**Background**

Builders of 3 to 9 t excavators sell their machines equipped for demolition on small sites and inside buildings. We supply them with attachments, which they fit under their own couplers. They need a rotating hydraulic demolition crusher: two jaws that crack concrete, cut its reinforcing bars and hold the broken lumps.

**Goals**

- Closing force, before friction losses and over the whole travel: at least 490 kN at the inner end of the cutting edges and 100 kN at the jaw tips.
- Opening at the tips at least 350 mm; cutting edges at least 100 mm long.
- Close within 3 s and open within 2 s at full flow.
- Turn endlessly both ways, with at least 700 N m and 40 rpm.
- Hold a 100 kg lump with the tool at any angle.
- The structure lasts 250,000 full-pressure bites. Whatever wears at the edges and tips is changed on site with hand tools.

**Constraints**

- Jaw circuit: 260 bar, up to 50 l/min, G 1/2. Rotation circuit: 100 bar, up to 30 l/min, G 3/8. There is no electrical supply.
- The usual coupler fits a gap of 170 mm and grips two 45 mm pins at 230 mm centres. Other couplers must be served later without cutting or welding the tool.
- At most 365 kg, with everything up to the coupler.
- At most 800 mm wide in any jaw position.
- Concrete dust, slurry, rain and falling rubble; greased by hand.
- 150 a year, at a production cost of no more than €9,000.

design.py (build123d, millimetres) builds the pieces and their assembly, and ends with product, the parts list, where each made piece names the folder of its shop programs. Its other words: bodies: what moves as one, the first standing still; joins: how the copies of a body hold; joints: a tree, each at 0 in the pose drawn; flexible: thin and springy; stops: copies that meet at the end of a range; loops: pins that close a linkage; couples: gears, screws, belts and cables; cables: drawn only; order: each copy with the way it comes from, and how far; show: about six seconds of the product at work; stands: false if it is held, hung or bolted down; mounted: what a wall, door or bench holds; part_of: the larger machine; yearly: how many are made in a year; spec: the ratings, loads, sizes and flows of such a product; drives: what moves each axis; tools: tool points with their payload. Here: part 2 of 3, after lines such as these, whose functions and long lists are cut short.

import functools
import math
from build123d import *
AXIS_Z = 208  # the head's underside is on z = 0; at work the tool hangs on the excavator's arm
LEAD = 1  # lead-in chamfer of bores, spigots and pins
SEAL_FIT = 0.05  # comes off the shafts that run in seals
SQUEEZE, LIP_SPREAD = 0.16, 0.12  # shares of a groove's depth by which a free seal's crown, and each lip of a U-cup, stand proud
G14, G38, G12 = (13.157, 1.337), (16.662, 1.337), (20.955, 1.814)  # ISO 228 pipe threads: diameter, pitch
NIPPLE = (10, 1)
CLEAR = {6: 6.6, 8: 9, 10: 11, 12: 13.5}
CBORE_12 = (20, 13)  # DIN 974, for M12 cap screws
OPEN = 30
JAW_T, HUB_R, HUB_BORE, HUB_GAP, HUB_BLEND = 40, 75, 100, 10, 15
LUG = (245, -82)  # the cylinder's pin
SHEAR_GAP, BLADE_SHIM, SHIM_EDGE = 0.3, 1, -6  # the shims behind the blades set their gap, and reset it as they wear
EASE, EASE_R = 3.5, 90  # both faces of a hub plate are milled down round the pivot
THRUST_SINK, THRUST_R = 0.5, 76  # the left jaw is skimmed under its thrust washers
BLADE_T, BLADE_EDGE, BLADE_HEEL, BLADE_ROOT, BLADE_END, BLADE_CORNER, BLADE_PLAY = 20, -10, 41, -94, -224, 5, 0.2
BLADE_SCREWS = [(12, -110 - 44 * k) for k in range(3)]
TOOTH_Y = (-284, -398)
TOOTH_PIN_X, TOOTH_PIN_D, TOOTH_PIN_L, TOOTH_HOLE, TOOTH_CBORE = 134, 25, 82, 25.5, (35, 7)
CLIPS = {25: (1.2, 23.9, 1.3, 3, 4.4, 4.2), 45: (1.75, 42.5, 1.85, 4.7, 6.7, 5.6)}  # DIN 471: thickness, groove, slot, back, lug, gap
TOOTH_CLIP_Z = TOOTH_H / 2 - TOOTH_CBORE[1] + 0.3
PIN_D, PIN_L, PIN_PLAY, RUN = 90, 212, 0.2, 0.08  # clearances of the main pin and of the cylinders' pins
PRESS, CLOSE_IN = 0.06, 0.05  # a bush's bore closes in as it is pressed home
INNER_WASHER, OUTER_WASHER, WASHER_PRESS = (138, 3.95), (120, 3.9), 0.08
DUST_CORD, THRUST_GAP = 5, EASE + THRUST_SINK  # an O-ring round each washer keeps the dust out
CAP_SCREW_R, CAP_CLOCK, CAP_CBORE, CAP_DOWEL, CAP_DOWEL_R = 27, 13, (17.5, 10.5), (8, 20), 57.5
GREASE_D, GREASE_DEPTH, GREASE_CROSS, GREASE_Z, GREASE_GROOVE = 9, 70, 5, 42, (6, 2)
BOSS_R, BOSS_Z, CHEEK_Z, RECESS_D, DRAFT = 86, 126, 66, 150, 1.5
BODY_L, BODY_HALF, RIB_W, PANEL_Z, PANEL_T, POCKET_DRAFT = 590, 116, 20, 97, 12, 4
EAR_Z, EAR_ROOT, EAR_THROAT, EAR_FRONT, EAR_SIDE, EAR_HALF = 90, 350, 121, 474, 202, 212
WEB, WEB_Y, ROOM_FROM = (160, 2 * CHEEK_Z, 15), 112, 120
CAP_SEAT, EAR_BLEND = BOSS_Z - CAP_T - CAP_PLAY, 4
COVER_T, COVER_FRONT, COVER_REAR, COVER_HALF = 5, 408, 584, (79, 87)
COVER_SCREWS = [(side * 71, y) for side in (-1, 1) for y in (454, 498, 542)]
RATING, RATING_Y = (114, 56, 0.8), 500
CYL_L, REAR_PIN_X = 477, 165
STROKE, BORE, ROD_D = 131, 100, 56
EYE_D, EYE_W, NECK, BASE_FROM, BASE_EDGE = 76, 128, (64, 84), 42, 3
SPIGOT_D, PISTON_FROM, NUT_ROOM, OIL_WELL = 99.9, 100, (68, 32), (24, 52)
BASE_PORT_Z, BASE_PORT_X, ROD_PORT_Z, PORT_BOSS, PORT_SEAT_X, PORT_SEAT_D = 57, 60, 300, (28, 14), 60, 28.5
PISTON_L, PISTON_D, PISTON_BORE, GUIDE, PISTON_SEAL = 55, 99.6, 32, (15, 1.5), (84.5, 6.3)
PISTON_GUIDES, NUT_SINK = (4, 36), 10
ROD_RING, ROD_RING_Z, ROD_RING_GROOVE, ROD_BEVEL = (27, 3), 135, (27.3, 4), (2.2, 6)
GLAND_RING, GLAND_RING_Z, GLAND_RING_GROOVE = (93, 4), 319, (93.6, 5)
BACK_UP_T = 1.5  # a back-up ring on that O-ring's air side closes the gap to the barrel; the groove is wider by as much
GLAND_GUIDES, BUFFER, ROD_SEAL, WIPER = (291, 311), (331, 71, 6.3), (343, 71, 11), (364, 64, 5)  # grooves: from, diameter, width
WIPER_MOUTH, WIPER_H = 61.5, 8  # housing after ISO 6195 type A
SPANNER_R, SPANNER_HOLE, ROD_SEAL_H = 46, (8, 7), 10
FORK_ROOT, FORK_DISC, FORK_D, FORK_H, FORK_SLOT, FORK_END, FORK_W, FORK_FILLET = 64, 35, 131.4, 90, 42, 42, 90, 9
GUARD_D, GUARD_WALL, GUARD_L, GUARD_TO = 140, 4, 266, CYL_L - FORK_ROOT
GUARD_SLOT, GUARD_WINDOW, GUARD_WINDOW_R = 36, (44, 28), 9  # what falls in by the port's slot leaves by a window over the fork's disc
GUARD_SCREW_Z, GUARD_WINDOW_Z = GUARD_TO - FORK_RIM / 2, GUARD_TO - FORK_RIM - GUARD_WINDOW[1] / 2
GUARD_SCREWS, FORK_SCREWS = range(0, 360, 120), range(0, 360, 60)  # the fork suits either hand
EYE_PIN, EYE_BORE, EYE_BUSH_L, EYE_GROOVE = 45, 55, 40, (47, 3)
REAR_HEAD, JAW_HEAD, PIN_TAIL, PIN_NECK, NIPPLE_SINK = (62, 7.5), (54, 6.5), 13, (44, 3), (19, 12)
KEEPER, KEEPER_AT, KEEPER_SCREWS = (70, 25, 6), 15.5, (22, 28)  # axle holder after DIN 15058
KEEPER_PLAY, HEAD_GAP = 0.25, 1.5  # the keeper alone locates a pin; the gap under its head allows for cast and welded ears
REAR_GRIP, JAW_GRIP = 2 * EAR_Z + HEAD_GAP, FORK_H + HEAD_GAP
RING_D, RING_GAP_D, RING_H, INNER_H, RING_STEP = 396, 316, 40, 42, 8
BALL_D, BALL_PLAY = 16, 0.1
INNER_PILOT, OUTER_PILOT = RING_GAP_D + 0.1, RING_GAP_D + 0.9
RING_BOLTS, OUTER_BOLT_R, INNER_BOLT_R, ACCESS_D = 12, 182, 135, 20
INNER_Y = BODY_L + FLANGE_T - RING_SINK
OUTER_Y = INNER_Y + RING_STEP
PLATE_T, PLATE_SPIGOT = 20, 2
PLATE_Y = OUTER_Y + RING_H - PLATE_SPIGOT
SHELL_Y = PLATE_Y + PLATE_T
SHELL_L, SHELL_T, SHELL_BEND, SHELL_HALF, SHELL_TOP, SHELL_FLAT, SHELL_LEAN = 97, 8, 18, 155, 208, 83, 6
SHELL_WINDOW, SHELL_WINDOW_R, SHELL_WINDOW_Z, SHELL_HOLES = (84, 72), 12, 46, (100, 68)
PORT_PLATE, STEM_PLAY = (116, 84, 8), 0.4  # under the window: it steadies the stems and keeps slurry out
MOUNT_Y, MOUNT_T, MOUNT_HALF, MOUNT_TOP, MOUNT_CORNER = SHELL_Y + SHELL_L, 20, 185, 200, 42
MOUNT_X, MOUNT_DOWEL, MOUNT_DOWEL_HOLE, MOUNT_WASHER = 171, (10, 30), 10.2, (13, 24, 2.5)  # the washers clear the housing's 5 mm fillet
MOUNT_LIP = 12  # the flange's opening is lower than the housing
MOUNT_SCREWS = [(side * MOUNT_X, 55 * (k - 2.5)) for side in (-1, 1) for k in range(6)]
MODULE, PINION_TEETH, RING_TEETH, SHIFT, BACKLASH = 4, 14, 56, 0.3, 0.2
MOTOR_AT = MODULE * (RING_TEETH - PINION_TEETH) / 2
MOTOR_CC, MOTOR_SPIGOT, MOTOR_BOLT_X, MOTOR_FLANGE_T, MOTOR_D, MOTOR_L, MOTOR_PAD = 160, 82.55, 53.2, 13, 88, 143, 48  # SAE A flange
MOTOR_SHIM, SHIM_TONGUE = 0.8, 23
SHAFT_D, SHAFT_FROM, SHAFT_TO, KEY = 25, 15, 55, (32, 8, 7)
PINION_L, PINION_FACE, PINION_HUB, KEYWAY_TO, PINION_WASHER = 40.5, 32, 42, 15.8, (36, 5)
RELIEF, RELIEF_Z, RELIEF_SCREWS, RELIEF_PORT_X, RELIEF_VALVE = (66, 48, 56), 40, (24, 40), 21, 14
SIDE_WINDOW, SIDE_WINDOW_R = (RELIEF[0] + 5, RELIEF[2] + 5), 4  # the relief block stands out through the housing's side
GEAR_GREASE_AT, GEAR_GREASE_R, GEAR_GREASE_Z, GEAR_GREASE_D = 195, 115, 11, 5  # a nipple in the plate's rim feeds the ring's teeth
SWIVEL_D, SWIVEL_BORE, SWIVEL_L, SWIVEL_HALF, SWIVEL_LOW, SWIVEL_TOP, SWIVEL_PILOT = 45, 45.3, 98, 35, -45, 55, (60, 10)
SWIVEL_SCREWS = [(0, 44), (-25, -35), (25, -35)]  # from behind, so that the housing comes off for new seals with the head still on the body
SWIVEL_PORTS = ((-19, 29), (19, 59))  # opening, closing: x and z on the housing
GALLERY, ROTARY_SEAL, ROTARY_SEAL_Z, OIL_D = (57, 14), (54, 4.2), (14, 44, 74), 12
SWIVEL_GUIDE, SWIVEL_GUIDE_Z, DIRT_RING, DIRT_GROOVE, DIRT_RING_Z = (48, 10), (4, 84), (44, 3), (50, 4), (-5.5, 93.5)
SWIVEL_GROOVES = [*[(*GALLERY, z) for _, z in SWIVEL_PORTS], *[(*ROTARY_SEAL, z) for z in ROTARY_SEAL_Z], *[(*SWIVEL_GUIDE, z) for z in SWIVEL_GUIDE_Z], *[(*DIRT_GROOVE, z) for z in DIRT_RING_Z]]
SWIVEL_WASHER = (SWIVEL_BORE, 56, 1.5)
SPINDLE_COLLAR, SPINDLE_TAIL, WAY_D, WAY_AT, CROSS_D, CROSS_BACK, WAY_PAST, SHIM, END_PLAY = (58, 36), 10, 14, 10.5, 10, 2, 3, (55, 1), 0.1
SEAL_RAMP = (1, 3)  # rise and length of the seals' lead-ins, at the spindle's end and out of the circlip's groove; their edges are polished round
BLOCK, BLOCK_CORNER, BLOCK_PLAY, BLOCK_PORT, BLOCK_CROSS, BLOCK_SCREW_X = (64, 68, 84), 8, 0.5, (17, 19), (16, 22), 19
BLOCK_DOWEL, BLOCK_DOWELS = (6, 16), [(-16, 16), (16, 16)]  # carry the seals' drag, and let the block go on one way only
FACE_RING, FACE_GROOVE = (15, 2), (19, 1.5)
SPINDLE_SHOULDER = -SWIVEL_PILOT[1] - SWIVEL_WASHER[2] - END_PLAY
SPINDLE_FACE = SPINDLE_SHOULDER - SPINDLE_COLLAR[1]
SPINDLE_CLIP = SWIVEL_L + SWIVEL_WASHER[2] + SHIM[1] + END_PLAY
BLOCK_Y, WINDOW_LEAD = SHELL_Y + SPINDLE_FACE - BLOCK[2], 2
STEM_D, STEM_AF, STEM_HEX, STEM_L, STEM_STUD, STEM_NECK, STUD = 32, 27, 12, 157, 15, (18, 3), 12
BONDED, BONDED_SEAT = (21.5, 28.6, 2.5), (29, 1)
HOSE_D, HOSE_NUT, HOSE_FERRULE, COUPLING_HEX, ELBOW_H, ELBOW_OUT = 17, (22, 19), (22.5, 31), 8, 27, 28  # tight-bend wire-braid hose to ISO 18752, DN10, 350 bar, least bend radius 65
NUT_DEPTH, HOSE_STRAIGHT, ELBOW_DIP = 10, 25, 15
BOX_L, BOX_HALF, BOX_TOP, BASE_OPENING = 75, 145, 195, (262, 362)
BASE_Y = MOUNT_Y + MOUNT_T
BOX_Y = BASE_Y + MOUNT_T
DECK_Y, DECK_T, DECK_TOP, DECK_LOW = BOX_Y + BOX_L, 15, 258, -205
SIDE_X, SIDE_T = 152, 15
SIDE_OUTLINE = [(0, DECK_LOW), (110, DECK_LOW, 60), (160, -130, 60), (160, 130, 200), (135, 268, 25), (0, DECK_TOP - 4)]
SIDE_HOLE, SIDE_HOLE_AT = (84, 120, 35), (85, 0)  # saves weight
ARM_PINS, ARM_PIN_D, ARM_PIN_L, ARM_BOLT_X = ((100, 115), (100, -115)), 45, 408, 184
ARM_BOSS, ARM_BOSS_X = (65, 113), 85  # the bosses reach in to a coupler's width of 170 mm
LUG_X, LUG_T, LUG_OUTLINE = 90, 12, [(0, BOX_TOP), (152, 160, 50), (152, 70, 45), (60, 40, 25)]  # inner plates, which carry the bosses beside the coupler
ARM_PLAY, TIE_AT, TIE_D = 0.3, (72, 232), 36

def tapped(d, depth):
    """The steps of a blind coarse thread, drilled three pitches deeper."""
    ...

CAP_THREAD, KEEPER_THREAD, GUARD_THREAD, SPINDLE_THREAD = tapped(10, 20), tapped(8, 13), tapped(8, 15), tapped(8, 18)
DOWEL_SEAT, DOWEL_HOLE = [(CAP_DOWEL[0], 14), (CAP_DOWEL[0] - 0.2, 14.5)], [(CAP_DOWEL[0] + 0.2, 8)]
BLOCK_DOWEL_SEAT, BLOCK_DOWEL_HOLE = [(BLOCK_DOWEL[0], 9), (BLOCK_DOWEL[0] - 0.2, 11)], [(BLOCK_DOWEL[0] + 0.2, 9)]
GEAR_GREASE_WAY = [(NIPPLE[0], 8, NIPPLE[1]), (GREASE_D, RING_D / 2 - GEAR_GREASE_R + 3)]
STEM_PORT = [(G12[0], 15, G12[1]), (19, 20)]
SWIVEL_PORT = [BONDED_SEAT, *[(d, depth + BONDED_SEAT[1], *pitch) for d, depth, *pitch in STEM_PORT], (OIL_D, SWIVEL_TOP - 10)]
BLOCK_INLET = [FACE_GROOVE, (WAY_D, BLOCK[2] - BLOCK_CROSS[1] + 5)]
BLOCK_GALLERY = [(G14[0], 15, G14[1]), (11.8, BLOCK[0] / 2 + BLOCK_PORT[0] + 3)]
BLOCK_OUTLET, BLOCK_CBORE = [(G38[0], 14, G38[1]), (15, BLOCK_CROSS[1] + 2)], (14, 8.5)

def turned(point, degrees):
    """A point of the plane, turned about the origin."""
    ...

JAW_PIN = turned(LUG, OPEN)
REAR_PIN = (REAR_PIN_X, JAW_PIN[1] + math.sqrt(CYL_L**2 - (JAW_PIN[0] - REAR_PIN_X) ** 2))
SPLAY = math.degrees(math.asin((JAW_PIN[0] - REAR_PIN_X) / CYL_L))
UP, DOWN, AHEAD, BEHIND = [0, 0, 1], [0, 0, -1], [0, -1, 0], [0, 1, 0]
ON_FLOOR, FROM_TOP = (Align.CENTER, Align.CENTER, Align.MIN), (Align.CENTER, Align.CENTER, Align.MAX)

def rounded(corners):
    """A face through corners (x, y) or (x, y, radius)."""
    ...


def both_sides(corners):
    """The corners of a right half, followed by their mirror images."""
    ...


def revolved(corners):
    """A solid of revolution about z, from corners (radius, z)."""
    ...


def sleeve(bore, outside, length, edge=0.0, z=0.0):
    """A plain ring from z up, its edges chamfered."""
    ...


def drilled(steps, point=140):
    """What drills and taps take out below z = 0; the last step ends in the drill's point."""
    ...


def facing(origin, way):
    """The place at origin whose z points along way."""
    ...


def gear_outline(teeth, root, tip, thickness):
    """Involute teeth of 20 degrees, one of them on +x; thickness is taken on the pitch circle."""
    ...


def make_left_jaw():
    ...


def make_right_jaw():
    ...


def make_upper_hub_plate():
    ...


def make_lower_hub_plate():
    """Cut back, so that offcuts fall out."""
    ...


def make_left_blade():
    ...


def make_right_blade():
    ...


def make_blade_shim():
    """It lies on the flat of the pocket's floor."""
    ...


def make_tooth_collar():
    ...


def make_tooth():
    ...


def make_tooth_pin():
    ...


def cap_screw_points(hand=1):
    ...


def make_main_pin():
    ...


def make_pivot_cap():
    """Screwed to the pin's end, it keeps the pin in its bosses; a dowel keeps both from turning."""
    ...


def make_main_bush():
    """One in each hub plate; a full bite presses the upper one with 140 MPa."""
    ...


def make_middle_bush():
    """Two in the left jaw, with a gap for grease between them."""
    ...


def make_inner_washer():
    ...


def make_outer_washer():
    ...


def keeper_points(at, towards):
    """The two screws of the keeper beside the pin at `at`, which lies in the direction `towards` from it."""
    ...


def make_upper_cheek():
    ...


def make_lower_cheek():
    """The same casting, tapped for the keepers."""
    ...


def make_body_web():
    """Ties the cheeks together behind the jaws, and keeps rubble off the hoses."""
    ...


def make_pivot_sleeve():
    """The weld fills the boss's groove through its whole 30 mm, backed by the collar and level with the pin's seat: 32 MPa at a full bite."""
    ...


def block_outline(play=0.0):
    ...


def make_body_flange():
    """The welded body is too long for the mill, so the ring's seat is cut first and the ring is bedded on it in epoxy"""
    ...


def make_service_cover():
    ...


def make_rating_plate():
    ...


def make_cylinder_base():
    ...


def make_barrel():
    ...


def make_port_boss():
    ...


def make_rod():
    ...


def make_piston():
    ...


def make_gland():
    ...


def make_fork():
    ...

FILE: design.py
def radial(r, angle, z):
    """The place on a cylinder about z whose own z points outward."""
    return facing((*turned((r, 0), angle), z), (*turned((1, 0), angle), 0))


def make_guard():
    with BuildPart() as guard:
        add(sleeve(GUARD_D - 2 * GUARD_WALL, GUARD_D, GUARD_L, z=GUARD_TO - GUARD_L))
        with BuildSketch(Plane.YZ):  # passes the rod-side port
            SlotCenterToCenter(2 * ROD_PORT_Z, GUARD_SLOT, rotation=90)
            with Locations((0, GUARD_WINDOW_Z)):
                RectangleRounded(*GUARD_WINDOW, GUARD_WINDOW_R)
        extrude(amount=GUARD_D, mode=Mode.SUBTRACT)
        with Locations([radial(GUARD_D / 2, angle, GUARD_SCREW_Z) for angle in GUARD_SCREWS]):
            Hole(CLEAR[8] / 2, 2 * GUARD_WALL)
    return guard.part


def make_eye_bush():
    """Pressed in flush with its eye; the groove takes the grease round to the loaded sides."""
    with BuildPart() as bush:
        add(sleeve(EYE_PIN + CLOSE_IN, EYE_BORE + PRESS, EYE_BUSH_L, LEAD / 2))
        add(sleeve(0, *EYE_GROOVE, z=(EYE_BUSH_L - EYE_GROOVE[1]) / 2), mode=Mode.SUBTRACT)
    return bush.part


def grease_level(grip):
    """Where a cylinder pin's grease comes out, below its head: in the middle, or between the eye's two bushes."""
    return -min(grip / 2, 70)


def grease_way(head, grip):
    return [NIPPLE_SINK, (NIPPLE[0], NIPPLE_SINK[1] + 8, NIPPLE[1]), (GREASE_D, head[1] - grease_level(grip) + 3)]


def cylinder_pin(head, grip):
    """The head stands on z = 0; the keeper's slot, at +x, lies a grip below it."""
    r = (EYE_PIN - RUN) / 2
    with BuildPart() as pin:
        add(revolved([(0, -grip - PIN_TAIL), (r - 2 * LEAD, -grip - PIN_TAIL), (r, -grip - PIN_TAIL + 2 * LEAD), (r, -PIN_NECK[1]), (PIN_NECK[0] / 2, -PIN_NECK[1]), (PIN_NECK[0] / 2, 0),
                      (head[0] / 2, 0), (head[0] / 2, head[1] - LEAD), (head[0] / 2 - LEAD, head[1]), (0, head[1])]))
        with Locations((0, 0, head[1])):
            add(drilled(grease_way(head, grip)), mode=Mode.SUBTRACT)
        with Locations(facing((0, r, grease_level(grip)), (0, 1, 0))):
            Cylinder(GREASE_CROSS / 2, r, align=FROM_TOP, mode=Mode.SUBTRACT)
        with Locations((KEEPER_AT, 0, KEEPER_PLAY - grip)):
            Box(EYE_PIN, EYE_PIN, KEEPER[2] + 2 * KEEPER_PLAY, align=(Align.MIN, Align.CENTER, Align.MAX), mode=Mode.SUBTRACT)
    return pin.part


def make_rear_pin():
    return cylinder_pin(REAR_HEAD, REAR_GRIP)


def make_jaw_pin():
    return cylinder_pin(JAW_HEAD, JAW_GRIP)


def make_keeper():
    with BuildPart() as keeper:
        with BuildSketch():
            with Locations((KEEPER_AT + 0.1 + KEEPER[1] / 2, 0)):
                RectangleRounded(KEEPER[1], KEEPER[0], 3)
        extrude(amount=KEEPER[2])
        with Locations(keeper_points((0, 0), 0)):
            Hole(CLEAR[8] / 2)
    return keeper.part


# ---------------------------------------------------------------- Rotary head: z runs towards the adapter


def shell_corners(inset=0.0):
    """The upper right quarter of the housing's section, from the seam up; the halves meet on their inner edges."""
    lean, radius = math.radians(SHELL_LEAN), SHELL_BEND + SHELL_T - inset
    side, slope, top = SHELL_HALF - inset / math.cos(lean), SHELL_TOP + SHELL_FLAT - inset * math.sqrt(2), SHELL_TOP - inset
    edge, knee = (SHELL_T - inset) * math.sin(lean), (slope - side) / (1 - math.tan(lean))
    return [(side - edge * math.tan(lean), edge), (slope - knee, knee, radius), (slope - top, top, radius)]


def four_quarters(corners):
    upper = both_sides(corners)
    return [*upper, *[(x, -y, *rest) for x, y, *rest in reversed(upper)]]


def head_plate_outline():
    with BuildSketch() as plate:
        add(rounded(four_quarters(shell_corners()[1:])))
        Circle(RING_D / 2)
    return plate.sketch


def make_head_plate():
    with BuildPart() as plate:
        extrude(head_plate_outline(), amount=PLATE_T)
        add(sleeve(OUTER_PILOT, 2 * RING_D, PLATE_SPIGOT), mode=Mode.SUBTRACT)  # seat and pilot of the outer ring
        with PolarLocations(OUTER_BOLT_R, RING_BOLTS):
            Hole(12 / 2)  # M12
        with PolarLocations(INNER_BOLT_R, RING_BOLTS):
            Hole(ACCESS_D / 2)  # to reach the inner ring's screws
        Hole(SWIVEL_PILOT[0] / 2)
        with Locations(SWIVEL_SCREWS):
            Hole(8 / 2)  # M8
        with Locations((MOTOR_AT, 0)):
            Hole(MOTOR_SPIGOT / 2)
            with GridLocations(0, 2 * MOTOR_BOLT_X, 1, 2):
                Hole(12 / 2)  # M12
        chamfer(plate.edges().group_by(Axis.Z)[-1].filter_by(GeomType.CIRCLE).filter_by(lambda e: abs(2 * e.radius - SWIVEL_PILOT[0]) < 0.01), LEAD)
        with Locations((INNER_BOLT_R - ACCESS_D / 2, 0)):
            Box(ACCESS_D, ACCESS_D, 2 * PLATE_T, mode=Mode.SUBTRACT)  # one hole opens into the motor's seat
        with Locations(radial(RING_D / 2, GEAR_GREASE_AT, GEAR_GREASE_Z)):
            add(drilled(GEAR_GREASE_WAY, 118), mode=Mode.SUBTRACT)
        with Locations(turned((GEAR_GREASE_R, 0), GEAR_GREASE_AT)):
            Cylinder(GEAR_GREASE_D / 2, GEAR_GREASE_Z, align=ON_FLOOR, mode=Mode.SUBTRACT)
    return plate.part


def channel(outer, inner, length):
    """Half a housing, bent from plate: outer and inner are the corners of its right side, from the free edge up."""
    with BuildPart() as half:
        extrude(rounded([*both_sides(outer), *reversed(both_sides(inner))]), amount=length, dir=UP)
    return half.part


def shell_half(side):
    """Half the head's housing, notched for the relief block at +x or, if side is -1, at -x."""
    (x, y), *_ = shell_corners()
    with BuildPart() as shell:
        add(channel(shell_corners(), shell_corners(SHELL_T), SHELL_L))
        with BuildSketch(Plane((side * x, y, RELIEF_Z + MOTOR_SHIM), x_dir=UP, z_dir=(*turned((side, 0), side * SHELL_LEAN), 0))):
            RectangleRounded(*SIDE_WINDOW, SIDE_WINDOW_R, rotation=90)
        extrude(amount=2 * SHELL_T, both=True, mode=Mode.SUBTRACT)
    return shell.part


def make_head_shell():
    with BuildPart() as shell:
        add(shell_half(1))
        with BuildSketch(Plane((0, SHELL_TOP, SHELL_WINDOW_Z), x_dir=(1, 0, 0), z_dir=(0, 1, 0))):
            RectangleRounded(*SHELL_WINDOW, SHELL_WINDOW_R)
            with GridLocations(*SHELL_HOLES, 2, 2):
                Circle(CLEAR[6] / 2)
        extrude(amount=-SHELL_T, mode=Mode.SUBTRACT)
    return shell.part


def make_lower_shell():
    return shell_half(-1)


def make_port_plate():
    """Its y runs towards the jaws."""
    with BuildPart() as plate:
        with BuildSketch():
            RectangleRounded(*PORT_PLATE[:2], 6)
        extrude(amount=PORT_PLATE[2])
        with Locations([(x, SHELL_WINDOW_Z - z) for x, z in SWIVEL_PORTS]):
            Hole((STEM_D + STEM_PLAY) / 2)
        with GridLocations(*SHELL_HOLES, 2, 2):
            Hole(6 / 2)  # M6
    return plate.part


def mount_outline():
    rise = SHELL_TOP - MOUNT_TOP
    return rounded(four_quarters([(MOUNT_HALF, MOUNT_TOP - MOUNT_CORNER, 8), (MOUNT_HALF - MOUNT_CORNER, MOUNT_TOP, 8), (SHELL_FLAT + rise, MOUNT_TOP, 8), (SHELL_FLAT, SHELL_TOP, 8)]))


def mount_plate(opening, dowel_d):
    with BuildPart() as plate:
        extrude(mount_outline(), amount=MOUNT_T)
        extrude(opening, amount=MOUNT_T, dir=UP, mode=Mode.SUBTRACT)
        with Locations(MOUNT_SCREWS):
            Hole(CLEAR[12] / 2)
        with GridLocations(2 * MOUNT_X, 0, 2, 1):
            Hole(dowel_d / 2)
    return plate.part


def make_head_flange():
    seam, knee, (x, top, radius) = shell_corners(SHELL_T)
    upper = [knee, (x + MOUNT_LIP, top - MOUNT_LIP, radius)]
    return mount_plate(rounded(both_sides([*[(x, -y, r) for x, y, r in reversed(upper)], seam, *upper])), MOUNT_DOWEL[0])


def motor_flange_outline():
    return rounded(four_quarters([(MOTOR_BOLT_X + 13, 10, 10), (20, MOTOR_PAD, 30)]))


def make_motor_shim():
    """Its tongue closes the access hole beside the motor, which can't take a plug."""
    with BuildPart() as shim:
        with BuildSketch():
            add(motor_flange_outline())
            SlotCenterPoint((0, -MOTOR_SPIGOT / 2), (0, MOTOR_AT - INNER_BOLT_R), SHIM_TONGUE)
        extrude(amount=MOTOR_SHIM)
        Hole(MOTOR_SPIGOT / 2 + 0.3)
        with GridLocations(2 * MOTOR_BOLT_X, 0, 2, 1):
            Hole(CLEAR[12] / 2)
    return shim.part


def make_pinion():
    pitch_r, thickness = MODULE * PINION_TEETH / 2, MODULE * (math.pi / 2 + 2 * SHIFT * math.tan(math.radians(20))) - BACKLASH
    with BuildPart() as pinion:
        extrude(gear_outline(PINION_TEETH, pitch_r + MODULE * (SHIFT - 1.25), pitch_r + MODULE * (SHIFT + 1), thickness), amount=PINION_FACE, dir=(0, 0, 1))
        Cylinder(PINION_HUB / 2, PINION_L, align=ON_FLOOR)
        Hole(SHAFT_D / 2)
        chamfer(pinion.edges(Select.LAST).filter_by(GeomType.CIRCLE), LEAD / 2)
        Box(KEYWAY_TO, KEY[1], PINION_L, align=(Align.MIN, Align.CENTER, Align.MIN), mode=Mode.SUBTRACT)  # DIN 6885
    return pinion.part


def make_pinion_washer():
    return sleeve(CLEAR[8], *PINION_WASHER)


def make_swivel_housing():
    with BuildPart() as housing:
        with BuildSketch():
            Polygon(*both_sides([(SWIVEL_HALF, SWIVEL_LOW), (SWIVEL_HALF, SWIVEL_TOP)]), align=None)
        extrude(amount=SWIVEL_L)
        add(sleeve(0, SWIVEL_PILOT[0] - 0.04, SWIVEL_PILOT[1], z=-SWIVEL_PILOT[1]))
        Hole(SWIVEL_BORE / 2)
        chamfer(housing.edges(Select.LAST).filter_by(GeomType.CIRCLE), LEAD)
        for d, wide, z in SWIVEL_GROOVES:
            add(sleeve(0, d, wide, z=z - wide / 2), mode=Mode.SUBTRACT)
        with Locations([facing((x, SWIVEL_TOP, z), (0, 1, 0)) for x, z in SWIVEL_PORTS]):
            add(drilled(SWIVEL_PORT), mode=Mode.SUBTRACT)
        with Locations(SWIVEL_SCREWS):
            Hole(CLEAR[8] / 2)
    return housing.part


def make_swivel_washer():
    """Bronze: one takes the spindle's thrust at each end of the housing."""
    return sleeve(*SWIVEL_WASHER)


def make_swivel_spindle():
    r, collar, end = (SWIVEL_D - SEAL_FIT) / 2, SPINDLE_COLLAR[0] / 2, SWIVEL_L + SPINDLE_TAIL
    (_, groove, slot, *_), (rise, ramp) = CLIPS[SWIVEL_D], SEAL_RAMP
    with BuildPart() as spindle:
        add(revolved([(0, SPINDLE_FACE), (collar - LEAD, SPINDLE_FACE), (collar, SPINDLE_FACE + LEAD), (collar, SPINDLE_SHOULDER), (r, SPINDLE_SHOULDER), (r, end - ramp), (r - rise, end), (0, end)]))
        add(sleeve(groove, SWIVEL_D, slot, z=SPINDLE_CLIP), mode=Mode.SUBTRACT)
        # The seals climb the groove's unloaded flank; the circlip bears on the other, which stays square.
        add(revolved([(r - rise, SPINDLE_CLIP), (r + rise, SPINDLE_CLIP - 2 * ramp), (r + rise, SPINDLE_CLIP)]), mode=Mode.SUBTRACT)
        for side, (_, z) in zip((1, -1), SWIVEL_PORTS):  # the upper way opens the jaws, the lower shuts them
            with Locations(facing((0, side * WAY_AT, SPINDLE_FACE), (0, 0, -1))):
                add(drilled([(WAY_D, z + WAY_PAST - SPINDLE_FACE)]), mode=Mode.SUBTRACT)
            with Locations(facing((0, side * r, z - CROSS_BACK), (0, side, 0))):
                add(drilled([(CROSS_D, r - WAY_AT)]), mode=Mode.SUBTRACT)
        with Locations([facing((side * BLOCK_SCREW_X, 0, SPINDLE_FACE), (0, 0, -1)) for side in (-1, 1)]):
            add(drilled(SPINDLE_THREAD), mode=Mode.SUBTRACT)
        with Locations([facing((*at, SPINDLE_FACE), (0, 0, -1)) for at in BLOCK_DOWELS]):
            add(drilled(BLOCK_DOWEL_SEAT), mode=Mode.SUBTRACT)
    return spindle.part


def make_distributor():
    """Splits each of the swivel's two ways between the cylinders."""
    with BuildPart() as block:
        extrude(block_outline(), amount=BLOCK[2])
        chamfer(block.edges().group_by(Axis.Z)[0], LEAD)
        for side in (-1, 1):
            with Locations((0, side * WAY_AT, BLOCK[2])):
                add(drilled(BLOCK_INLET), mode=Mode.SUBTRACT)
            with Locations(facing((BLOCK[0] / 2, side * BLOCK_CROSS[0], BLOCK_CROSS[1]), (1, 0, 0))):
                add(drilled(BLOCK_GALLERY), mode=Mode.SUBTRACT)
        with Locations([(*at, BLOCK[2]) for at in BLOCK_DOWELS]):
            add(drilled(BLOCK_DOWEL_HOLE), mode=Mode.SUBTRACT)
        with Locations(Plane.XY.reverse()):
            with GridLocations(2 * BLOCK_PORT[0], 2 * BLOCK_PORT[1], 2, 2):
                add(drilled(BLOCK_OUTLET), mode=Mode.SUBTRACT)
            with GridLocations(2 * BLOCK_SCREW_X, 0, 2, 1):
                CounterBoreHole(CLEAR[8] / 2, BLOCK_CBORE[0] / 2, BLOCK_CBORE[1])
    return block.part


def make_port_stem():
    """Brings a port of the swivel up to the head's window; G 1/2 at both ends."""
    r = G12[0] / 2
    with BuildPart() as stem:
        Cylinder(STEM_D / 2, STEM_L - STEM_HEX, align=ON_FLOOR)
        with BuildSketch(Plane.XY.offset(STEM_L)):
            RegularPolygon(STEM_AF / 2, 6, major_radius=False)
        extrude(amount=-STEM_HEX)
        add(revolved([(0, -STEM_STUD), (r - 1.4, -STEM_STUD), (r, 1.4 - STEM_STUD), (r, -STEM_NECK[1]), (STEM_NECK[0] / 2, -STEM_NECK[1]), (STEM_NECK[0] / 2, 0), (0, 0)]))
        Hole(OIL_D / 2)
        with Locations((0, 0, STEM_L)):
            add(drilled(STEM_PORT), mode=Mode.SUBTRACT)
    return stem.part


# ---------------------------------------------------------------- Adapter


def make_adapter_base():
    return mount_plate(RectangleRounded(*BASE_OPENING, 20), MOUNT_DOWEL_HOLE)


def box_corners(inset=0.0):
    return [(BOX_HALF - inset, 0), (BOX_HALF - inset, BOX_TOP - inset, SHELL_BEND + SHELL_T - inset)]


def make_adapter_box():
    return channel(box_corners(), box_corners(SHELL_T), BOX_L)


def make_adapter_deck():
    with BuildPart() as deck:
        extrude(rounded(both_sides([(MOUNT_HALF, DECK_LOW, 3), (MOUNT_HALF, DECK_TOP, 3)])), amount=DECK_T)
    return deck.part


def make_adapter_side():
    with BuildPart() as side:
        extrude(rounded(SIDE_OUTLINE), amount=SIDE_T)
        with Locations(ARM_PINS):
            Hole(ARM_BOSS[0] / 2 + 0.2)
        with Locations(TIE_AT):
            Hole(TIE_D / 2 + 0.2)
        with BuildSketch():
            with Locations(SIDE_HOLE_AT):
                RectangleRounded(*SIDE_HOLE)
        extrude(amount=SIDE_T, mode=Mode.SUBTRACT)
    return side.part


def make_adapter_lug():
    with BuildPart() as lug:
        extrude(rounded([*[(x, -y, *r) for x, y, *r in LUG_OUTLINE], *reversed(LUG_OUTLINE)]), amount=LUG_T)
        with Locations(ARM_PINS):
            Hole(ARM_BOSS[0] / 2 + 0.2)
    return lug.part


def make_adapter_boss():
    with BuildPart() as boss:
        add(sleeve(ARM_PIN_D + ARM_PLAY, *ARM_BOSS, LEAD))
        with Locations(facing((0, 0, ARM_BOLT_X - ARM_BOSS_X), (1, 0, 0))):
            Hole(CLEAR[10] / 2)
    return boss.part


def make_adapter_tie():
    return sleeve(0, TIE_D, 2 * MOUNT_HALF, z=-MOUNT_HALF)


def make_adapter_pin():
    with BuildPart() as pin:
        add(sleeve(0, ARM_PIN_D, ARM_PIN_L, 2 * LEAD, -ARM_PIN_L / 2))  # for a 45 mm pin-grab coupler
        with Locations([facing((0, 0, side * ARM_BOLT_X), (1, 0, 0)) for side in (-1, 1)]):
            Hole(CLEAR[10] / 2)
    return pin.part

# ---------------------------------------------------------------- Bought units


def make_outer_ring():
    with BuildPart() as ring:
        add(sleeve(RING_GAP_D + 1, RING_D, RING_H))
        chamfer(ring.edges().filter_by(GeomType.CIRCLE).sort_by(SortBy.RADIUS)[-2:], 3)
        with Locations((0, 0, RING_H / 2)):
            Torus(RING_GAP_D / 2, BALL_D / 2 + BALL_PLAY, mode=Mode.SUBTRACT)
        with PolarLocations(OUTER_BOLT_R, RING_BOLTS):
            Hole(CLEAR[12] / 2)
        with Locations(radial(RING_D / 2, -75, RING_H / 2)):
            add(drilled([(NIPPLE[0], 8), (4, 34)]), mode=Mode.SUBTRACT)  # grease port, M10 x 1
    return ring.part


def make_inner_ring():
    pitch_r, gap = MODULE * RING_TEETH / 2, MODULE * (math.pi / 2 + 2 * SHIFT * math.tan(math.radians(20))) + BACKLASH
    with BuildPart() as ring:
        with BuildSketch():
            Circle(RING_GAP_D / 2)
            add(gear_outline(RING_TEETH, pitch_r + MODULE * (SHIFT - 0.9), pitch_r + MODULE * (SHIFT + 1.25), gap), mode=Mode.SUBTRACT)
        extrude(amount=INNER_H)
        with Locations((0, 0, RING_STEP + RING_H / 2)):
            Torus(RING_GAP_D / 2, BALL_D / 2)
        with Locations((0, 0, INNER_H)):
            with PolarLocations(INNER_BOLT_R, RING_BOLTS):
                CounterBoreHole(CLEAR[12] / 2, CBORE_12[0] / 2, CBORE_12[1])
    return ring.part


def relief_screw_places(y):
    """The motor's four manifold screws, at a height y."""
    return [facing((a * RELIEF_SCREWS[0] / 2, y, RELIEF_Z + b * RELIEF_SCREWS[1] / 2), (0, -1, 0)) for a in (-1, 1) for b in (-1, 1)]


def make_motor():
    """Orbital motor: its flange's face on z = 0, the shaft towards -z, the port pad at -y."""
    with BuildPart() as motor:
        extrude(motor_flange_outline(), amount=MOTOR_FLANGE_T)
        with GridLocations(2 * MOTOR_BOLT_X, 0, 2, 1):
            Hole(CLEAR[12] / 2)
        add(revolved([(0, -6), (MOTOR_SPIGOT / 2 - 1, -6), (MOTOR_SPIGOT / 2 - 0.02, -5), (MOTOR_SPIGOT / 2 - 0.02, 0), (MOTOR_D / 2 - 3, 0), (MOTOR_D / 2 - 3, 92), (MOTOR_D / 2, 92), (MOTOR_D / 2, MOTOR_L - 18),
                      (MOTOR_D / 2 - 3, MOTOR_L - 18), (MOTOR_D / 2 - 3, MOTOR_L - 4), (MOTOR_D / 2 - 7, MOTOR_L), (0, MOTOR_L)]))
        with Locations((0, 0, RELIEF_Z)):
            Box(RELIEF[0], MOTOR_PAD, RELIEF[2], align=(Align.CENTER, Align.MAX, Align.CENTER))
        add(sleeve(0, 30.1, 36, z=-6), mode=Mode.SUBTRACT)
        with Locations(relief_screw_places(-MOTOR_PAD)):
            add(drilled(tapped(8, 15)), mode=Mode.SUBTRACT)
        with Locations([facing((side * RELIEF_PORT_X, -MOTOR_PAD, RELIEF_Z), (0, -1, 0)) for side in (-1, 1)]):
            add(drilled([(10, 20)]), mode=Mode.SUBTRACT)
    return motor.part


KEY_Z = -(SHAFT_FROM + SHAFT_TO) / 2


def make_motor_shaft():
    with BuildPart() as shaft:
        add(revolved([(0, -SHAFT_TO), (SHAFT_D / 2 - 1, -SHAFT_TO), (SHAFT_D / 2, 1 - SHAFT_TO), (SHAFT_D / 2, -SHAFT_FROM), (15, -SHAFT_FROM), (15, 29.9), (0, 29.9)]))
        with BuildSketch(Plane((0, SHAFT_D / 2 - 4, KEY_Z), x_dir=(0, 0, 1), z_dir=(0, 1, 0))):
            SlotOverall(*KEY[:2])
        extrude(amount=KEY[2], mode=Mode.SUBTRACT)
        with Locations(facing((0, 0, -SHAFT_TO), (0, 0, -1))):
            add(drilled(tapped(8, 18)), mode=Mode.SUBTRACT)
    return shaft.part


def make_relief_block():
    """In the motor's coordinates: two cartridges spill each line into the other."""
    with BuildPart() as block:
        with Locations((0, -MOTOR_PAD - RELIEF[1] / 2, RELIEF_Z)):
            Box(*RELIEF)
        for side in (-1, 1):
            with BuildSketch(Plane((side * RELIEF[0] / 2, RELIEF_VALVE - MOTOR_PAD - RELIEF[1], RELIEF_Z), z_dir=(side, 0, 0))):
                RegularPolygon(22 / 2, 6, major_radius=False)
            extrude(amount=24)
            with Locations(facing((side * RELIEF_PORT_X, -MOTOR_PAD - RELIEF[1], RELIEF_Z), (0, -1, 0))):
                add(drilled([(G38[0], 14), (10, RELIEF[1])]), mode=Mode.SUBTRACT)
        with Locations(relief_screw_places(-MOTOR_PAD - RELIEF[1])):
            Hole(CLEAR[8] / 2)
    return block.part


def hexagon(across, height, z=0.0):
    """A hexagon with its corners turned off."""
    with BuildPart() as nut:
        with BuildSketch(Plane.XY.offset(z)):
            RegularPolygon(across / 2, 6, major_radius=False)
        extrude(amount=height)
        add(revolved([(0, z), (across / 2 - 0.01, z), (across * 0.6, z + across * 0.058), (across * 0.6, z + height - across * 0.058), (across / 2 - 0.01, z + height), (0, z + height)]), mode=Mode.INTERSECT)
    return nut.part


def make_coupling(thread, across, bore):
    with BuildPart() as coupling:
        add(sleeve(0, thread[0], 2 * STUD + COUPLING_HEX, LEAD, -STUD))
        add(hexagon(across, COUPLING_HEX))
        Hole(bore / 2)
    return coupling.part


def make_elbow():
    """Adjustable stud elbow, G 3/8; its outlet points to +x."""
    with BuildPart() as elbow:
        add(sleeve(0, G38[0], ELBOW_H + STUD, LEAD, -STUD))
        add(hexagon(HOSE_NUT[0], COUPLING_HEX))
        with Locations((0, 0, ELBOW_H)):
            Box(24, 22, 22)
        chamfer(elbow.edges(Select.LAST).filter_by(GeomType.LINE).filter_by(lambda e: e.length > 21), 2)
        with Locations(facing((0, 0, ELBOW_H), (1, 0, 0))):
            add(sleeve(0, G38[0], ELBOW_OUT, LEAD))
            add(sleeve(0, 9.5, ELBOW_OUT + 4, z=-4), mode=Mode.SUBTRACT)
        add(sleeve(0, 9, ELBOW_H + STUD, z=-STUD), mode=Mode.SUBTRACT)
    return elbow.part


def ferrule(z):
    with BuildPart() as sleeve_:
        add(sleeve(0, HOSE_FERRULE[0], HOSE_FERRULE[1] - 3, LEAD, z + 3))
        for k in (1, 2, 3):  # the crimping jaws' marks
            add(sleeve(HOSE_FERRULE[0] - 1.2, HOSE_FERRULE[0] + 1, 2, z=z + 2 + 7 * k), mode=Mode.SUBTRACT)
        add(sleeve(0, HOSE_D, 4, z=z))
    return sleeve_.part


def make_hose_nut():
    """Crimped hose end with a G 3/8 swivel nut; it seats on z = 0, on the coupling's end."""
    with BuildPart() as end:
        add(hexagon(*HOSE_NUT, -NUT_DEPTH))
        add(ferrule(HOSE_NUT[1] - NUT_DEPTH))
        Hole(9 / 2)
        Hole(G38[0] / 2, NUT_DEPTH)
    return end.part


def screw(d, length, head, key=0):
    """A shank below z = 0 under a head of corners (radius, z), with a hexagon socket of that key at its top."""
    with BuildPart() as bolt:
        add(revolved([(0, -length), (d / 2 - 0.6, -length), (d / 2, 0.6 - length), *head, (0, head[-1][1])]))
        if key:
            with BuildSketch(Plane.XY.offset(head[-1][1])):
                RegularPolygon(key / 2, 6, major_radius=False)
            extrude(amount=-0.55 * key, mode=Mode.SUBTRACT)
    return bolt.part


def make_cap_screw(d, length):
    r = {8: 6.5, 10: 8, 12: 9}[d]
    return screw(d, length, [(d / 2, 0), (r, 0), (r, 0.9 * d), (r - 0.09 * d, d)], d - 2)


def make_button_screw(d, length):
    return screw(d, length, [(r * d / 8, z * d / 8) for r, z in ((4, 0), (7, 0), (7, 0.7), (6.3, 1.9), (4.9, 3.3), (3.1, 4.4))], {6: 4, 8: 5}[d])


def make_sunk_screw(length):
    return screw(10, length, [(5, -6.2), (11.2, 0)], 6)


def make_plug():
    return screw(G14[0], STUD, [(G14[0] / 2, 0), (9.5, 0), (9.5, 4.5), (9, 5)], 6)


def make_set_screw(d, length):
    tip = 0.24 * d
    with BuildPart() as grub:
        add(revolved([(0, 0), (tip, 0), (tip, tip), (d / 2 - 0.5, tip), (d / 2, tip + 0.5), (d / 2, length - 0.5), (d / 2 - 0.5, length), (0, length)]))
        with BuildSketch(Plane.XY.offset(length)):
            RegularPolygon(d / 4, 6, major_radius=False)
        extrude(amount=-0.4 * length, mode=Mode.SUBTRACT)
    return grub.part


def make_access_plug():
    """Sits flush below z = 0, its two ribs drawn free; it is pulled by its stub."""
    r = ACCESS_D / 2
    ribs = [corner for z in (-10, -5) for corner in ((r - 0.3, z), (r + 0.6, z + 1.5), (r + 0.6, z + 2.5), (r - 0.3, z + 3))]
    return revolved([(0, -12), (r - 1, -12), *ribs, (r - 0.3, 0), (3, 0), (3, 8), (0, 8)])


def make_hex_bolt(d, length):
    with BuildPart() as bolt:
        add(screw(d, length, [(d / 2, 0)]))
        add(hexagon(*{8: (13, 5.3), 10: (16, 6.4), 12: (18, 7.5)}[d]))
    return bolt.part


def make_nut(d, across, height):
    with BuildPart() as nut:
        add(hexagon(across, height))
        Hole(d / 2)
    return nut.part


def make_lock_nut():
    with BuildPart() as nut:
        add(hexagon(16, 8.4))
        add(revolved([(0, 8.4), (7.5, 8.4), (7.5, 10), (6.4, 11.4), (0, 11.4)]))
        Hole(10 / 2)
    return nut.part


def make_nipple():
    with BuildPart() as nipple:
        add(revolved([(1.25, -5.5), (4.4, -5.5), (5, -4.9), (5, 0), (3, 0), (3, 3), (2.45, 4.4), (2.45, 5.8), (3.25, 6.8), (3.25, 7.9), (1.6, 10.5), (0, 10.5), (0, 0), (1.25, 0)]))
        add(hexagon(11, 3))
    return nipple.part


def make_circlip(d):
    thick, groove, _, back, lug, gap = CLIPS[d]
    with BuildPart() as clip:
        with BuildSketch():
            with Locations((0, 0.2 * back)):
                Circle(groove / 2 + 0.8 * back)
            Rectangle(gap + 2 * lug, groove, align=(Align.CENTER, Align.MAX))
            Circle(groove / 2 + lug, mode=Mode.INTERSECT)
            Circle(groove / 2, mode=Mode.SUBTRACT)
            Rectangle(gap, groove, align=(Align.CENTER, Align.MAX), mode=Mode.SUBTRACT)
            with Locations([(side * (gap + lug) / 2, -groove / 2 - lug / 2 + 0.7) for side in (-1, 1)]):
                Circle(1, mode=Mode.SUBTRACT)
        extrude(amount=thick)
    return clip.part


def make_key():
    with BuildPart() as key:
        with BuildSketch():
            SlotOverall(*KEY[:2])
        extrude(amount=KEY[2])
    return key.part


def make_o_ring(bore, cord):
    with BuildPart() as ring:
        Torus((bore + cord) / 2, cord / 2)
    return ring.part


def make_lip_seal(bore, outside, height):
    """A free U-cup, its lips spread and towards -z."""
    r, w, lip = bore / 2, (outside - bore) / 2, LIP_SPREAD
    section = [(-lip, 0.1), (0.05, 0), (0.3, 0), (0.5, 0.35), (0.7, 0), (0.95, 0), (1 + lip, 0.1), (1 + lip, 0.5), (1, 0.7), (1, 1), (0.03, 1), (0, 0.7), (-lip, 0.5)]
    return revolved([(r + u * w, v * height) for u, v in section])


def make_wiper():
    """Free: its foot stands on z = 0, and its lip reaches out through the gland's mouth."""
    r, foot = (ROD_D - SEAL_FIT) / 2, WIPER[1] / 2 + 0.4
    return revolved([(r + 0.5, 0), (foot, 0), (foot, WIPER[2]), (r + 2.3, WIPER[2]), (r + 0.6, WIPER_H), (r - 0.5, WIPER_H), (r - 0.5, WIPER_H - 1), (r + 0.5, WIPER[2] - 1)])


def make_crown_seal(floor, land, width):
    """A free double-acting seal, centred in its groove: it stands on the diameter floor, and its crown seals on land."""
    section = [(0, -0.42), (0.6, -0.42), (1 + SQUEEZE, -0.15), (1 + SQUEEZE, 0.15), (0.6, 0.42), (0, 0.42)]
    return revolved([((floor + u * (land - floor)) / 2, v * width) for u, v in section])


# ---------------------------------------------------------------- Places

PIVOT = Pos(0, 0, AXIS_Z)
FLIP = Rot(0, 180, 0)  # left is right, turned about the tool's axis
SIDES = {"right": PIVOT, "left": PIVOT * FLIP}
JAWS = {side: place * Rot(0, 0, OPEN) for side, place in SIDES.items()}
CYLINDERS = {side: place * Plane((*REAR_PIN, 0), x_dir=(*turned((-1, 0), SPLAY), 0), z_dir=(*turned((0, -1), SPLAY), 0)).location for side, place in SIDES.items()}
HANDS = {"right": 1, "left": -1}
FORKS = {side: CYLINDERS[side] * Pos(0, 0, CYL_L) * Rot(0, 0, 90 + 90 * hand) for side, hand in HANDS.items()}
REAR_PINS = [PIVOT * Pos(hand * REAR_PIN[0], REAR_PIN[1]) * Rot(0, 0, 90) for hand in HANDS.values()]
JAW_PINS = [PIVOT * Pos(hand * JAW_PIN[0], JAW_PIN[1]) * Rot(0, 0, 90 + hand * SPLAY) for hand in HANDS.values()]
PINS = [(place, EAR_Z) for place in REAR_PINS] + [(place, FORK_H / 2) for place in JAW_PINS]
TEETH = [jaw * Pos(0, y) for jaw in JAWS.values() for y in TOOTH_Y]
OVER_X = Rot(180, 0, 0)


def station(y):
    """A place on the tool's axis: z towards the adapter, y up."""
    return Plane((0, y, AXIS_Z), x_dir=(-1, 0, 0), z_dir=(0, 1, 0)).location


def ring_of(place, radius):
    return [place * at for at in PolarLocations(radius, RING_BOLTS).local_locations]


def across(y, z, x):
    """A place on the adapter: x towards the carrier, y up, z across."""
    return Plane((x, DECK_Y + DECK_T + y, AXIS_Z + z), x_dir=(0, 1, 0), z_dir=(1, 0, 0)).location


SWIVEL = station(SHELL_Y)
MOTOR = SWIVEL * Pos(MOTOR_AT, 0, MOTOR_SHIM) * Rot(0, 0, 90)
PINION = MOTOR * Pos(0, 0, -SHAFT_FROM - PINION_L) * Rot(0, 0, 90)
DISTRIBUTOR = station(BLOCK_Y)
STEM_SEATS = [facing((x, SWIVEL_TOP - BONDED_SEAT[1], z), (0, 1, 0)) for x, z in SWIVEL_PORTS]
STEMS = [SWIVEL * seat for seat in STEM_SEATS]
PORT_WINDOW = SWIVEL * Plane((0, SHELL_TOP, SHELL_WINDOW_Z), x_dir=(1, 0, 0), z_dir=(0, 1, 0)).location
GEAR_NIPPLE = station(PLATE_Y) * radial(RING_D / 2, GEAR_GREASE_AT, GEAR_GREASE_Z)
MOUNT_NUTS = [station(MOUNT_Y) * Pos(at) * OVER_X for at in MOUNT_SCREWS]
MOUNT_HEADS = [station(BOX_Y) * Pos(at) for at in MOUNT_SCREWS]
OUTER_SEATS = [face * Pos(0, 0, 1.5 * JAW_T - EASE) for face in SIDES.values()]
INNER_SEATS = [face * Pos(0, 0, JAW_T / 2 - THRUST_SINK) for face in SIDES.values()]
PLUGS = [DISTRIBUTOR * facing((BLOCK[0] / 2, side * BLOCK_CROSS[0], BLOCK_CROSS[1]), (1, 0, 0)) for side in (1, -1)]
OUTLETS = [DISTRIBUTOR * Pos(-hand * BLOCK_PORT[0], level * BLOCK_PORT[1]) * OVER_X for level in (1, -1) for hand in HANDS.values()]
ROD_PORTS = [place * Plane((PORT_SEAT_X, 0, ROD_PORT_Z), x_dir=(0, 0, -1), z_dir=(1, 0, 0)).location for place in CYLINDERS.values()]
BASE_PORTS = [CYLINDERS[side] * Plane((BASE_PORT_X, 0, BASE_PORT_Z), x_dir=(0, 0, 1), z_dir=(1, 0, 0)).location * Rot(0, 0, -hand * ELBOW_DIP) for side, hand in HANDS.items()]
ELBOWS = [place * Pos(0, 0, PORT_BOSS[1]) for place in ROD_PORTS] + BASE_PORTS
HOSE_NUTS = [place * Pos(0, 0, COUPLING_HEX + STUD) for place in OUTLETS] + [place * facing((ELBOW_OUT, 0, ELBOW_H), (1, 0, 0)) for place in ELBOWS]
ACCESS_HOLES = ring_of(SWIVEL, INNER_BOLT_R)[1:]
ARM_BOLTS = [across(y, z, side * ARM_BOLT_X) * facing((0, 0, 0), (1, 0, 0)) for y, z in ARM_PINS for side in (1, -1)]

if __name__ == "__main__":
    cylinders, faces = CYLINDERS.values(), SIDES.values()
    box, side_plate, lug, boss, arm_pin = make_adapter_box(), make_adapter_side(), make_adapter_lug(), make_adapter_boss(), make_adapter_pin()
    stem, cap, cover, main_bush, eye_bush, keeper = make_port_stem(), make_pivot_cap(), make_service_cover(), make_main_bush(), make_eye_bush(), make_keeper()
    tooth, collar, tooth_pin, rear_pin, jaw_pin = make_tooth(), make_tooth_collar(), make_tooth_pin(), make_rear_pin(), make_jaw_pin()
    base, barrel, port_boss, rod, piston, gland, fork, guard = make_cylinder_base(), make_barrel(), make_port_boss(), make_rod(), make_piston(), make_gland(), make_fork(), make_guard()
    nipple, hose_nut, access_plug, elbow, tooth_clip = make_nipple(), make_hose_nut(), make_access_plug(), make_elbow(), make_circlip(TOOTH_PIN_D)
    ring_bolt, keeper_screw, button, coupling = make_hex_bolt(12, 55), make_hex_bolt(8, 16), make_button_screw(8, 16), make_coupling(G38, HOSE_NUT[0], 9.5)
    mount_bolt, mount_nut, mount_washer, blade_shim = make_hex_bolt(12, 60), make_nut(12, 18, 10.8), sleeve(*MOUNT_WASHER), make_blade_shim()
    assembly = Compound(children=[
        station(PLATE_Y) * make_head_plate(),  # Head plate-1
        SWIVEL * make_head_shell(),  # Head shell-1
        SWIVEL * Rot(0, 0, 180) * make_lower_shell(),  # Lower shell-1
        station(MOUNT_Y) * make_head_flange(),  # Head flange-1
        station(BASE_Y) * make_adapter_base(),  # Adapter base-1
        *[station(BOX_Y) * Rot(0, 0, turn) * box for turn in (0, 180)],  # Adapter box
        station(DECK_Y) * make_adapter_deck(),  # Adapter deck-1
        *[across(0, 0, x) * side_plate for x in (SIDE_X, -SIDE_X - SIDE_T)],  # Adapter side
        *[across(0, 0, x) * lug for x in (LUG_X, -LUG_X - LUG_T)],  # Adapter lug
        *[across(y, z, 0) * turn * Pos(0, 0, ARM_BOSS_X) * boss for y, z in ARM_PINS for turn in (Rot(0, 0, 0), OVER_X)],  # Adapter boss
        across(*TIE_AT, 0) * make_adapter_tie(),  # Adapter tie-1
        *[across(y, z, 0) * arm_pin for y, z in ARM_PINS],  # Adapter pin
        *[at * Pos(0, 0, ARM_BOSS[0] / 2) * make_hex_bolt(10, 80) for at in ARM_BOLTS],  # Cross bolt
        *[at * OVER_X * Pos(0, 0, ARM_BOSS[0] / 2) * make_lock_nut() for at in ARM_BOLTS],  # Cross nut
        *[at * mount_washer for at in MOUNT_HEADS + MOUNT_NUTS],  # Mount washer
        *[at * Pos(0, 0, MOUNT_WASHER[2]) * mount_bolt for at in MOUNT_HEADS],  # Mount screw
        *[at * Pos(0, 0, MOUNT_WASHER[2]) * mount_nut for at in MOUNT_NUTS],  # Mount nut
        *[station(BASE_Y) * Pos(x, 0, -18) * sleeve(0, *MOUNT_DOWEL, 0.5) for x in (-MOUNT_X, MOUNT_X)],  # Mount dowel
        station(OUTER_Y) * make_outer_ring(),  # Outer ring-1
        station(INNER_Y) * make_inner_ring(),  # Inner ring-1
        *[at * OVER_X * ring_bolt for at in ring_of(station(OUTER_Y), OUTER_BOLT_R)],  # Ring bolt
        *[at * make_cap_screw(12, 50) for at in ring_of(station(INNER_Y + INNER_H - CBORE_12[1]), INNER_BOLT_R)],  # Ring screw
        station(OUTER_Y) * radial(RING_D / 2, -75, RING_H / 2) * nipple,  # Grease nipple-1
        *[at * access_plug for at in ACCESS_HOLES],  # Access plug
        MOTOR * Pos(0, 0, -MOTOR_SHIM) * make_motor_shim(),  # Motor shim-1
        MOTOR * make_motor(),  # Motor-1
        MOTOR * make_motor_shaft(),  # Motor shaft-1
        *[MOTOR * Pos(x, 0, MOTOR_FLANGE_T) * make_cap_screw(12, 30) for x in (-MOTOR_BOLT_X, MOTOR_BOLT_X)],  # Motor screw
        MOTOR * Plane((0, SHAFT_D / 2 - 4, KEY_Z), x_dir=(0, 0, 1), z_dir=(0, 1, 0)).location * make_key(),  # Key-1
        PINION * make_pinion(),  # Pinion-1
        PINION * OVER_X * make_pinion_washer(),  # Pinion washer-1
        PINION * OVER_X * Pos(0, 0, PINION_WASHER[1]) * make_cap_screw(8, 20),  # Pinion screw-1
        MOTOR * make_relief_block(),  # Relief block-1
        *[MOTOR * at * make_cap_screw(8, 60) for at in relief_screw_places(-MOTOR_PAD - RELIEF[1])],  # Relief screw
        *[MOTOR * facing((x, -MOTOR_PAD - RELIEF[1], RELIEF_Z), (0, -1, 0)) * coupling for x in (-RELIEF_PORT_X, RELIEF_PORT_X)],  # Rotation connector
        SWIVEL * make_swivel_housing(),  # Swivel housing-1
        *[SWIVEL * Pos(*at, SWIVEL_L) * make_cap_screw(8, 110) for at in SWIVEL_SCREWS],  # Swivel screw
        *[SWIVEL * Pos(0, 0, z) * make_crown_seal(ROTARY_SEAL[0], SWIVEL_D, ROTARY_SEAL[1]) for z in ROTARY_SEAL_Z],  # Rotary seal
        *[SWIVEL * Pos(0, 0, z - SWIVEL_GUIDE[1] / 2) * sleeve(SWIVEL_D, *SWIVEL_GUIDE) for z in SWIVEL_GUIDE_Z],  # Swivel guide ring
        *[SWIVEL * Pos(0, 0, z) * make_o_ring(*DIRT_RING) for z in DIRT_RING_Z],  # Swivel O-ring
        *[SWIVEL * Pos(0, 0, z) * make_swivel_washer() for z in (SPINDLE_SHOULDER, SWIVEL_L + END_PLAY)],  # Swivel washer
        SWIVEL * make_swivel_spindle(),  # Swivel spindle-1
        SWIVEL * Pos(0, 0, SPINDLE_CLIP - SHIM[1]) * sleeve(SWIVEL_D, *SHIM),  # Swivel shim-1
        SWIVEL * Pos(0, 0, SPINDLE_CLIP) * make_circlip(SWIVEL_D),  # Swivel circlip-1
        PORT_WINDOW * Pos(0, 0, -SHELL_T - PORT_PLATE[2]) * make_port_plate(),  # Port plate-1
        *[PORT_WINDOW * at * make_button_screw(6, 16) for at in GridLocations(*SHELL_HOLES, 2, 2).local_locations],  # Port plate screw
        *[at * sleeve(*BONDED) for at in STEMS],  # Stem seal
        *[at * Pos(0, 0, BONDED[2]) * stem for at in STEMS],  # Port stem
        *[at * Pos(0, 0, BONDED[2] + STEM_L) * make_coupling(G12, STEM_AF, OIL_D) for at in STEMS],  # Jaw connector
        DISTRIBUTOR * make_distributor(),  # Distributor-1
        *[DISTRIBUTOR * Pos(0, y, BLOCK[2] - FACE_GROOVE[1] / 2) * make_o_ring(*FACE_RING) for y in (WAY_AT, -WAY_AT)],  # Distributor O-ring
        *[DISTRIBUTOR * Pos(x, 0, BLOCK_CBORE[1]) * OVER_X * make_cap_screw(8, 90) for x in (-BLOCK_SCREW_X, BLOCK_SCREW_X)],  # Distributor screw
        *[SWIVEL * Pos(*at, SPINDLE_FACE + BLOCK_DOWEL_SEAT[0][1] - BLOCK_DOWEL[1]) * sleeve(0, *BLOCK_DOWEL, 0.6) for at in BLOCK_DOWELS],  # Distributor dowel
        *[at * make_plug() for at in PLUGS],  # Plug
        *[at * coupling for at in OUTLETS],  # Hose coupling
        *[at * hose_nut for at in HOSE_NUTS],  # Hose nut
        station(BODY_L) * make_body_flange(),  # Body flange-1
        PIVOT * make_upper_cheek(),  # Upper cheek-1
        PIVOT * FLIP * make_lower_cheek(),  # Lower cheek-1
        station(WEB_Y - WEB[2]) * make_body_web(),  # Body web-1
        *[at * make_pivot_sleeve() for at in faces],  # Pivot sleeve
        *[at * Pos(0, 0, PANEL_Z) * cover for at in faces],  # Service cover
        *[at * Pos(x, y, PANEL_Z + COVER_T) * button for at in faces for x, y in COVER_SCREWS],  # Cover screw
        PIVOT * Pos(0, RATING_Y, PANEL_Z + COVER_T) * make_rating_plate(),  # Rating plate-1
        PIVOT * make_main_pin(),  # Main pin-1
        *[at * cap for at in faces],  # Pivot cap
        *[at * Pos(x, y, BOSS_Z - CAP_CBORE[1]) * make_cap_screw(10, 25) for at in faces for x, y in cap_screw_points()],  # Cap screw
        *[at * Pos(0, CAP_DOWEL_R, CAP_SEAT - DOWEL_SEAT[0][1]) * sleeve(0, *CAP_DOWEL, 0.5) for at in faces],  # Cap dowel
        *[at * Pos(0, 0, PIN_L / 2) * nipple for at in faces],  # Grease nipple
        *[at * make_inner_washer() for at in INNER_SEATS],  # Inner washer
        *[at * make_outer_washer() for at in OUTER_SEATS],  # Outer washer
        JAWS["right"] * make_right_jaw(),  # Right jaw-1
        JAWS["right"] * Pos(0, 0, JAW_T / 2) * make_upper_hub_plate(),  # Upper hub plate-1
        JAWS["right"] * Pos(0, 0, -JAW_T / 2) * make_lower_hub_plate(),  # Lower hub plate-1
        JAWS["right"] * Pos(0, 0, JAW_T / 2 + SHEAR_GAP) * make_right_blade(),  # Right blade-1
        JAWS["right"] * Pos(0, 0, JAW_T / 2 + SHEAR_GAP + BLADE_T) * blade_shim,  # Blade shim-1
        *[JAWS["right"] * Pos(*at, 1.5 * JAW_T - CBORE_12[1]) * make_cap_screw(12, 25) for at in BLADE_SCREWS],  # Right blade screw
        JAWS["left"] * make_left_jaw(),  # Left jaw-1
        JAWS["left"] * Pos(0, 0, -JAW_T / 2) * make_left_blade(),  # Left blade-1
        JAWS["left"] * Pos(0, 0, BLADE_T - JAW_T / 2) * blade_shim,  # Blade shim-2
        *[JAWS["left"] * Pos(*at, 0.3 - JAW_T / 2) * OVER_X * make_sunk_screw(35) for at in BLADE_SCREWS],  # Left blade screw
        *[at * main_bush for at in OUTER_SEATS],  # Main bush
        *[at * make_middle_bush() for at in INNER_SEATS],  # Middle bush
        *[at * Pos(0, 0, THRUST_GAP / 2) * make_o_ring(OUTER_WASHER[0], DUST_CORD) for at in OUTER_SEATS],  # Dust seal
        *[at * Pos(0, 0, THRUST_GAP / 2) * make_o_ring(INNER_WASHER[0], DUST_CORD) for at in INNER_SEATS],  # Inner dust seal
        *[at * turn * Pos(0, 0, JAW_T / 2) * collar for at in TEETH for turn in (Rot(0, 0, 0), OVER_X)],  # Tooth collar
        *[at * tooth for at in TEETH],  # Tooth
        *[at * Pos(TOOTH_PIN_X, 0) * tooth_pin for at in TEETH],  # Tooth pin
        *[at * Pos(TOOTH_PIN_X, 0) * turn * Pos(0, 0, TOOTH_CLIP_Z) * Rot(0, 0, -60) * tooth_clip for at in TEETH for turn in (Rot(0, 0, 0), OVER_X)],  # Tooth circlip
        *[at * Pos(*LUG, -EYE_BUSH_L / 2) * eye_bush for at in JAWS.values()],  # Eye bush
        *[at * Pos(0, 0, z) * eye_bush for at in REAR_PINS for z in (EYE_W / 2 - EYE_BUSH_L, -EYE_W / 2)],  # Eye bush
        *[at * base for at in cylinders],  # Cylinder base
        *[at * barrel for at in cylinders],  # Barrel
        *[at * port_boss for at in ROD_PORTS],  # Port boss
        *[at * elbow for at in ELBOWS],  # Elbow
        *[at * gland for at in cylinders],  # Gland
        *[at * Pos(0, 0, GLAND_RING_Z) * make_o_ring(*GLAND_RING) for at in cylinders],  # Gland O-ring
        *[at * Pos(0, 0, GLAND_RING_Z + GLAND_RING_GROOVE[1] / 2) * sleeve(GLAND_RING_GROOVE[0], BORE, BACK_UP_T) for at in cylinders],  # Gland back-up ring
        *[at * Pos(0, 0, z) * sleeve(ROD_D, ROD_D + 2 * GUIDE[1], GUIDE[0]) for at in cylinders for z in GLAND_GUIDES],  # Rod guide ring
        *[at * Pos(0, 0, BUFFER[0]) * make_lip_seal(ROD_D - SEAL_FIT, *BUFFER[1:]) for at in cylinders],  # Buffer seal
        *[at * Pos(0, 0, ROD_SEAL[0] + ROD_SEAL[2] - ROD_SEAL_H) * make_lip_seal(ROD_D - SEAL_FIT, ROD_SEAL[1], ROD_SEAL_H) for at in cylinders],  # Rod seal
        *[at * Pos(0, 0, WIPER[0]) * make_wiper() for at in cylinders],  # Wiper
        *[at * rod for at in cylinders],  # Rod
        *[at * Pos(0, 0, ROD_RING_Z) * make_o_ring(*ROD_RING) for at in cylinders],  # Rod O-ring
        *[at * Pos(0, 0, PISTON_FROM) * piston for at in cylinders],  # Piston
        *[at * Pos(0, 0, PISTON_FROM + z) * sleeve(BORE - 2 * GUIDE[1], BORE - 0.06, GUIDE[0]) for at in cylinders for z in PISTON_GUIDES],  # Piston guide ring
        *[at * Pos(0, 0, PISTON_FROM + PISTON_L / 2) * make_crown_seal(PISTON_SEAL[0], BORE, PISTON_SEAL[1]) for at in cylinders],  # Piston seal
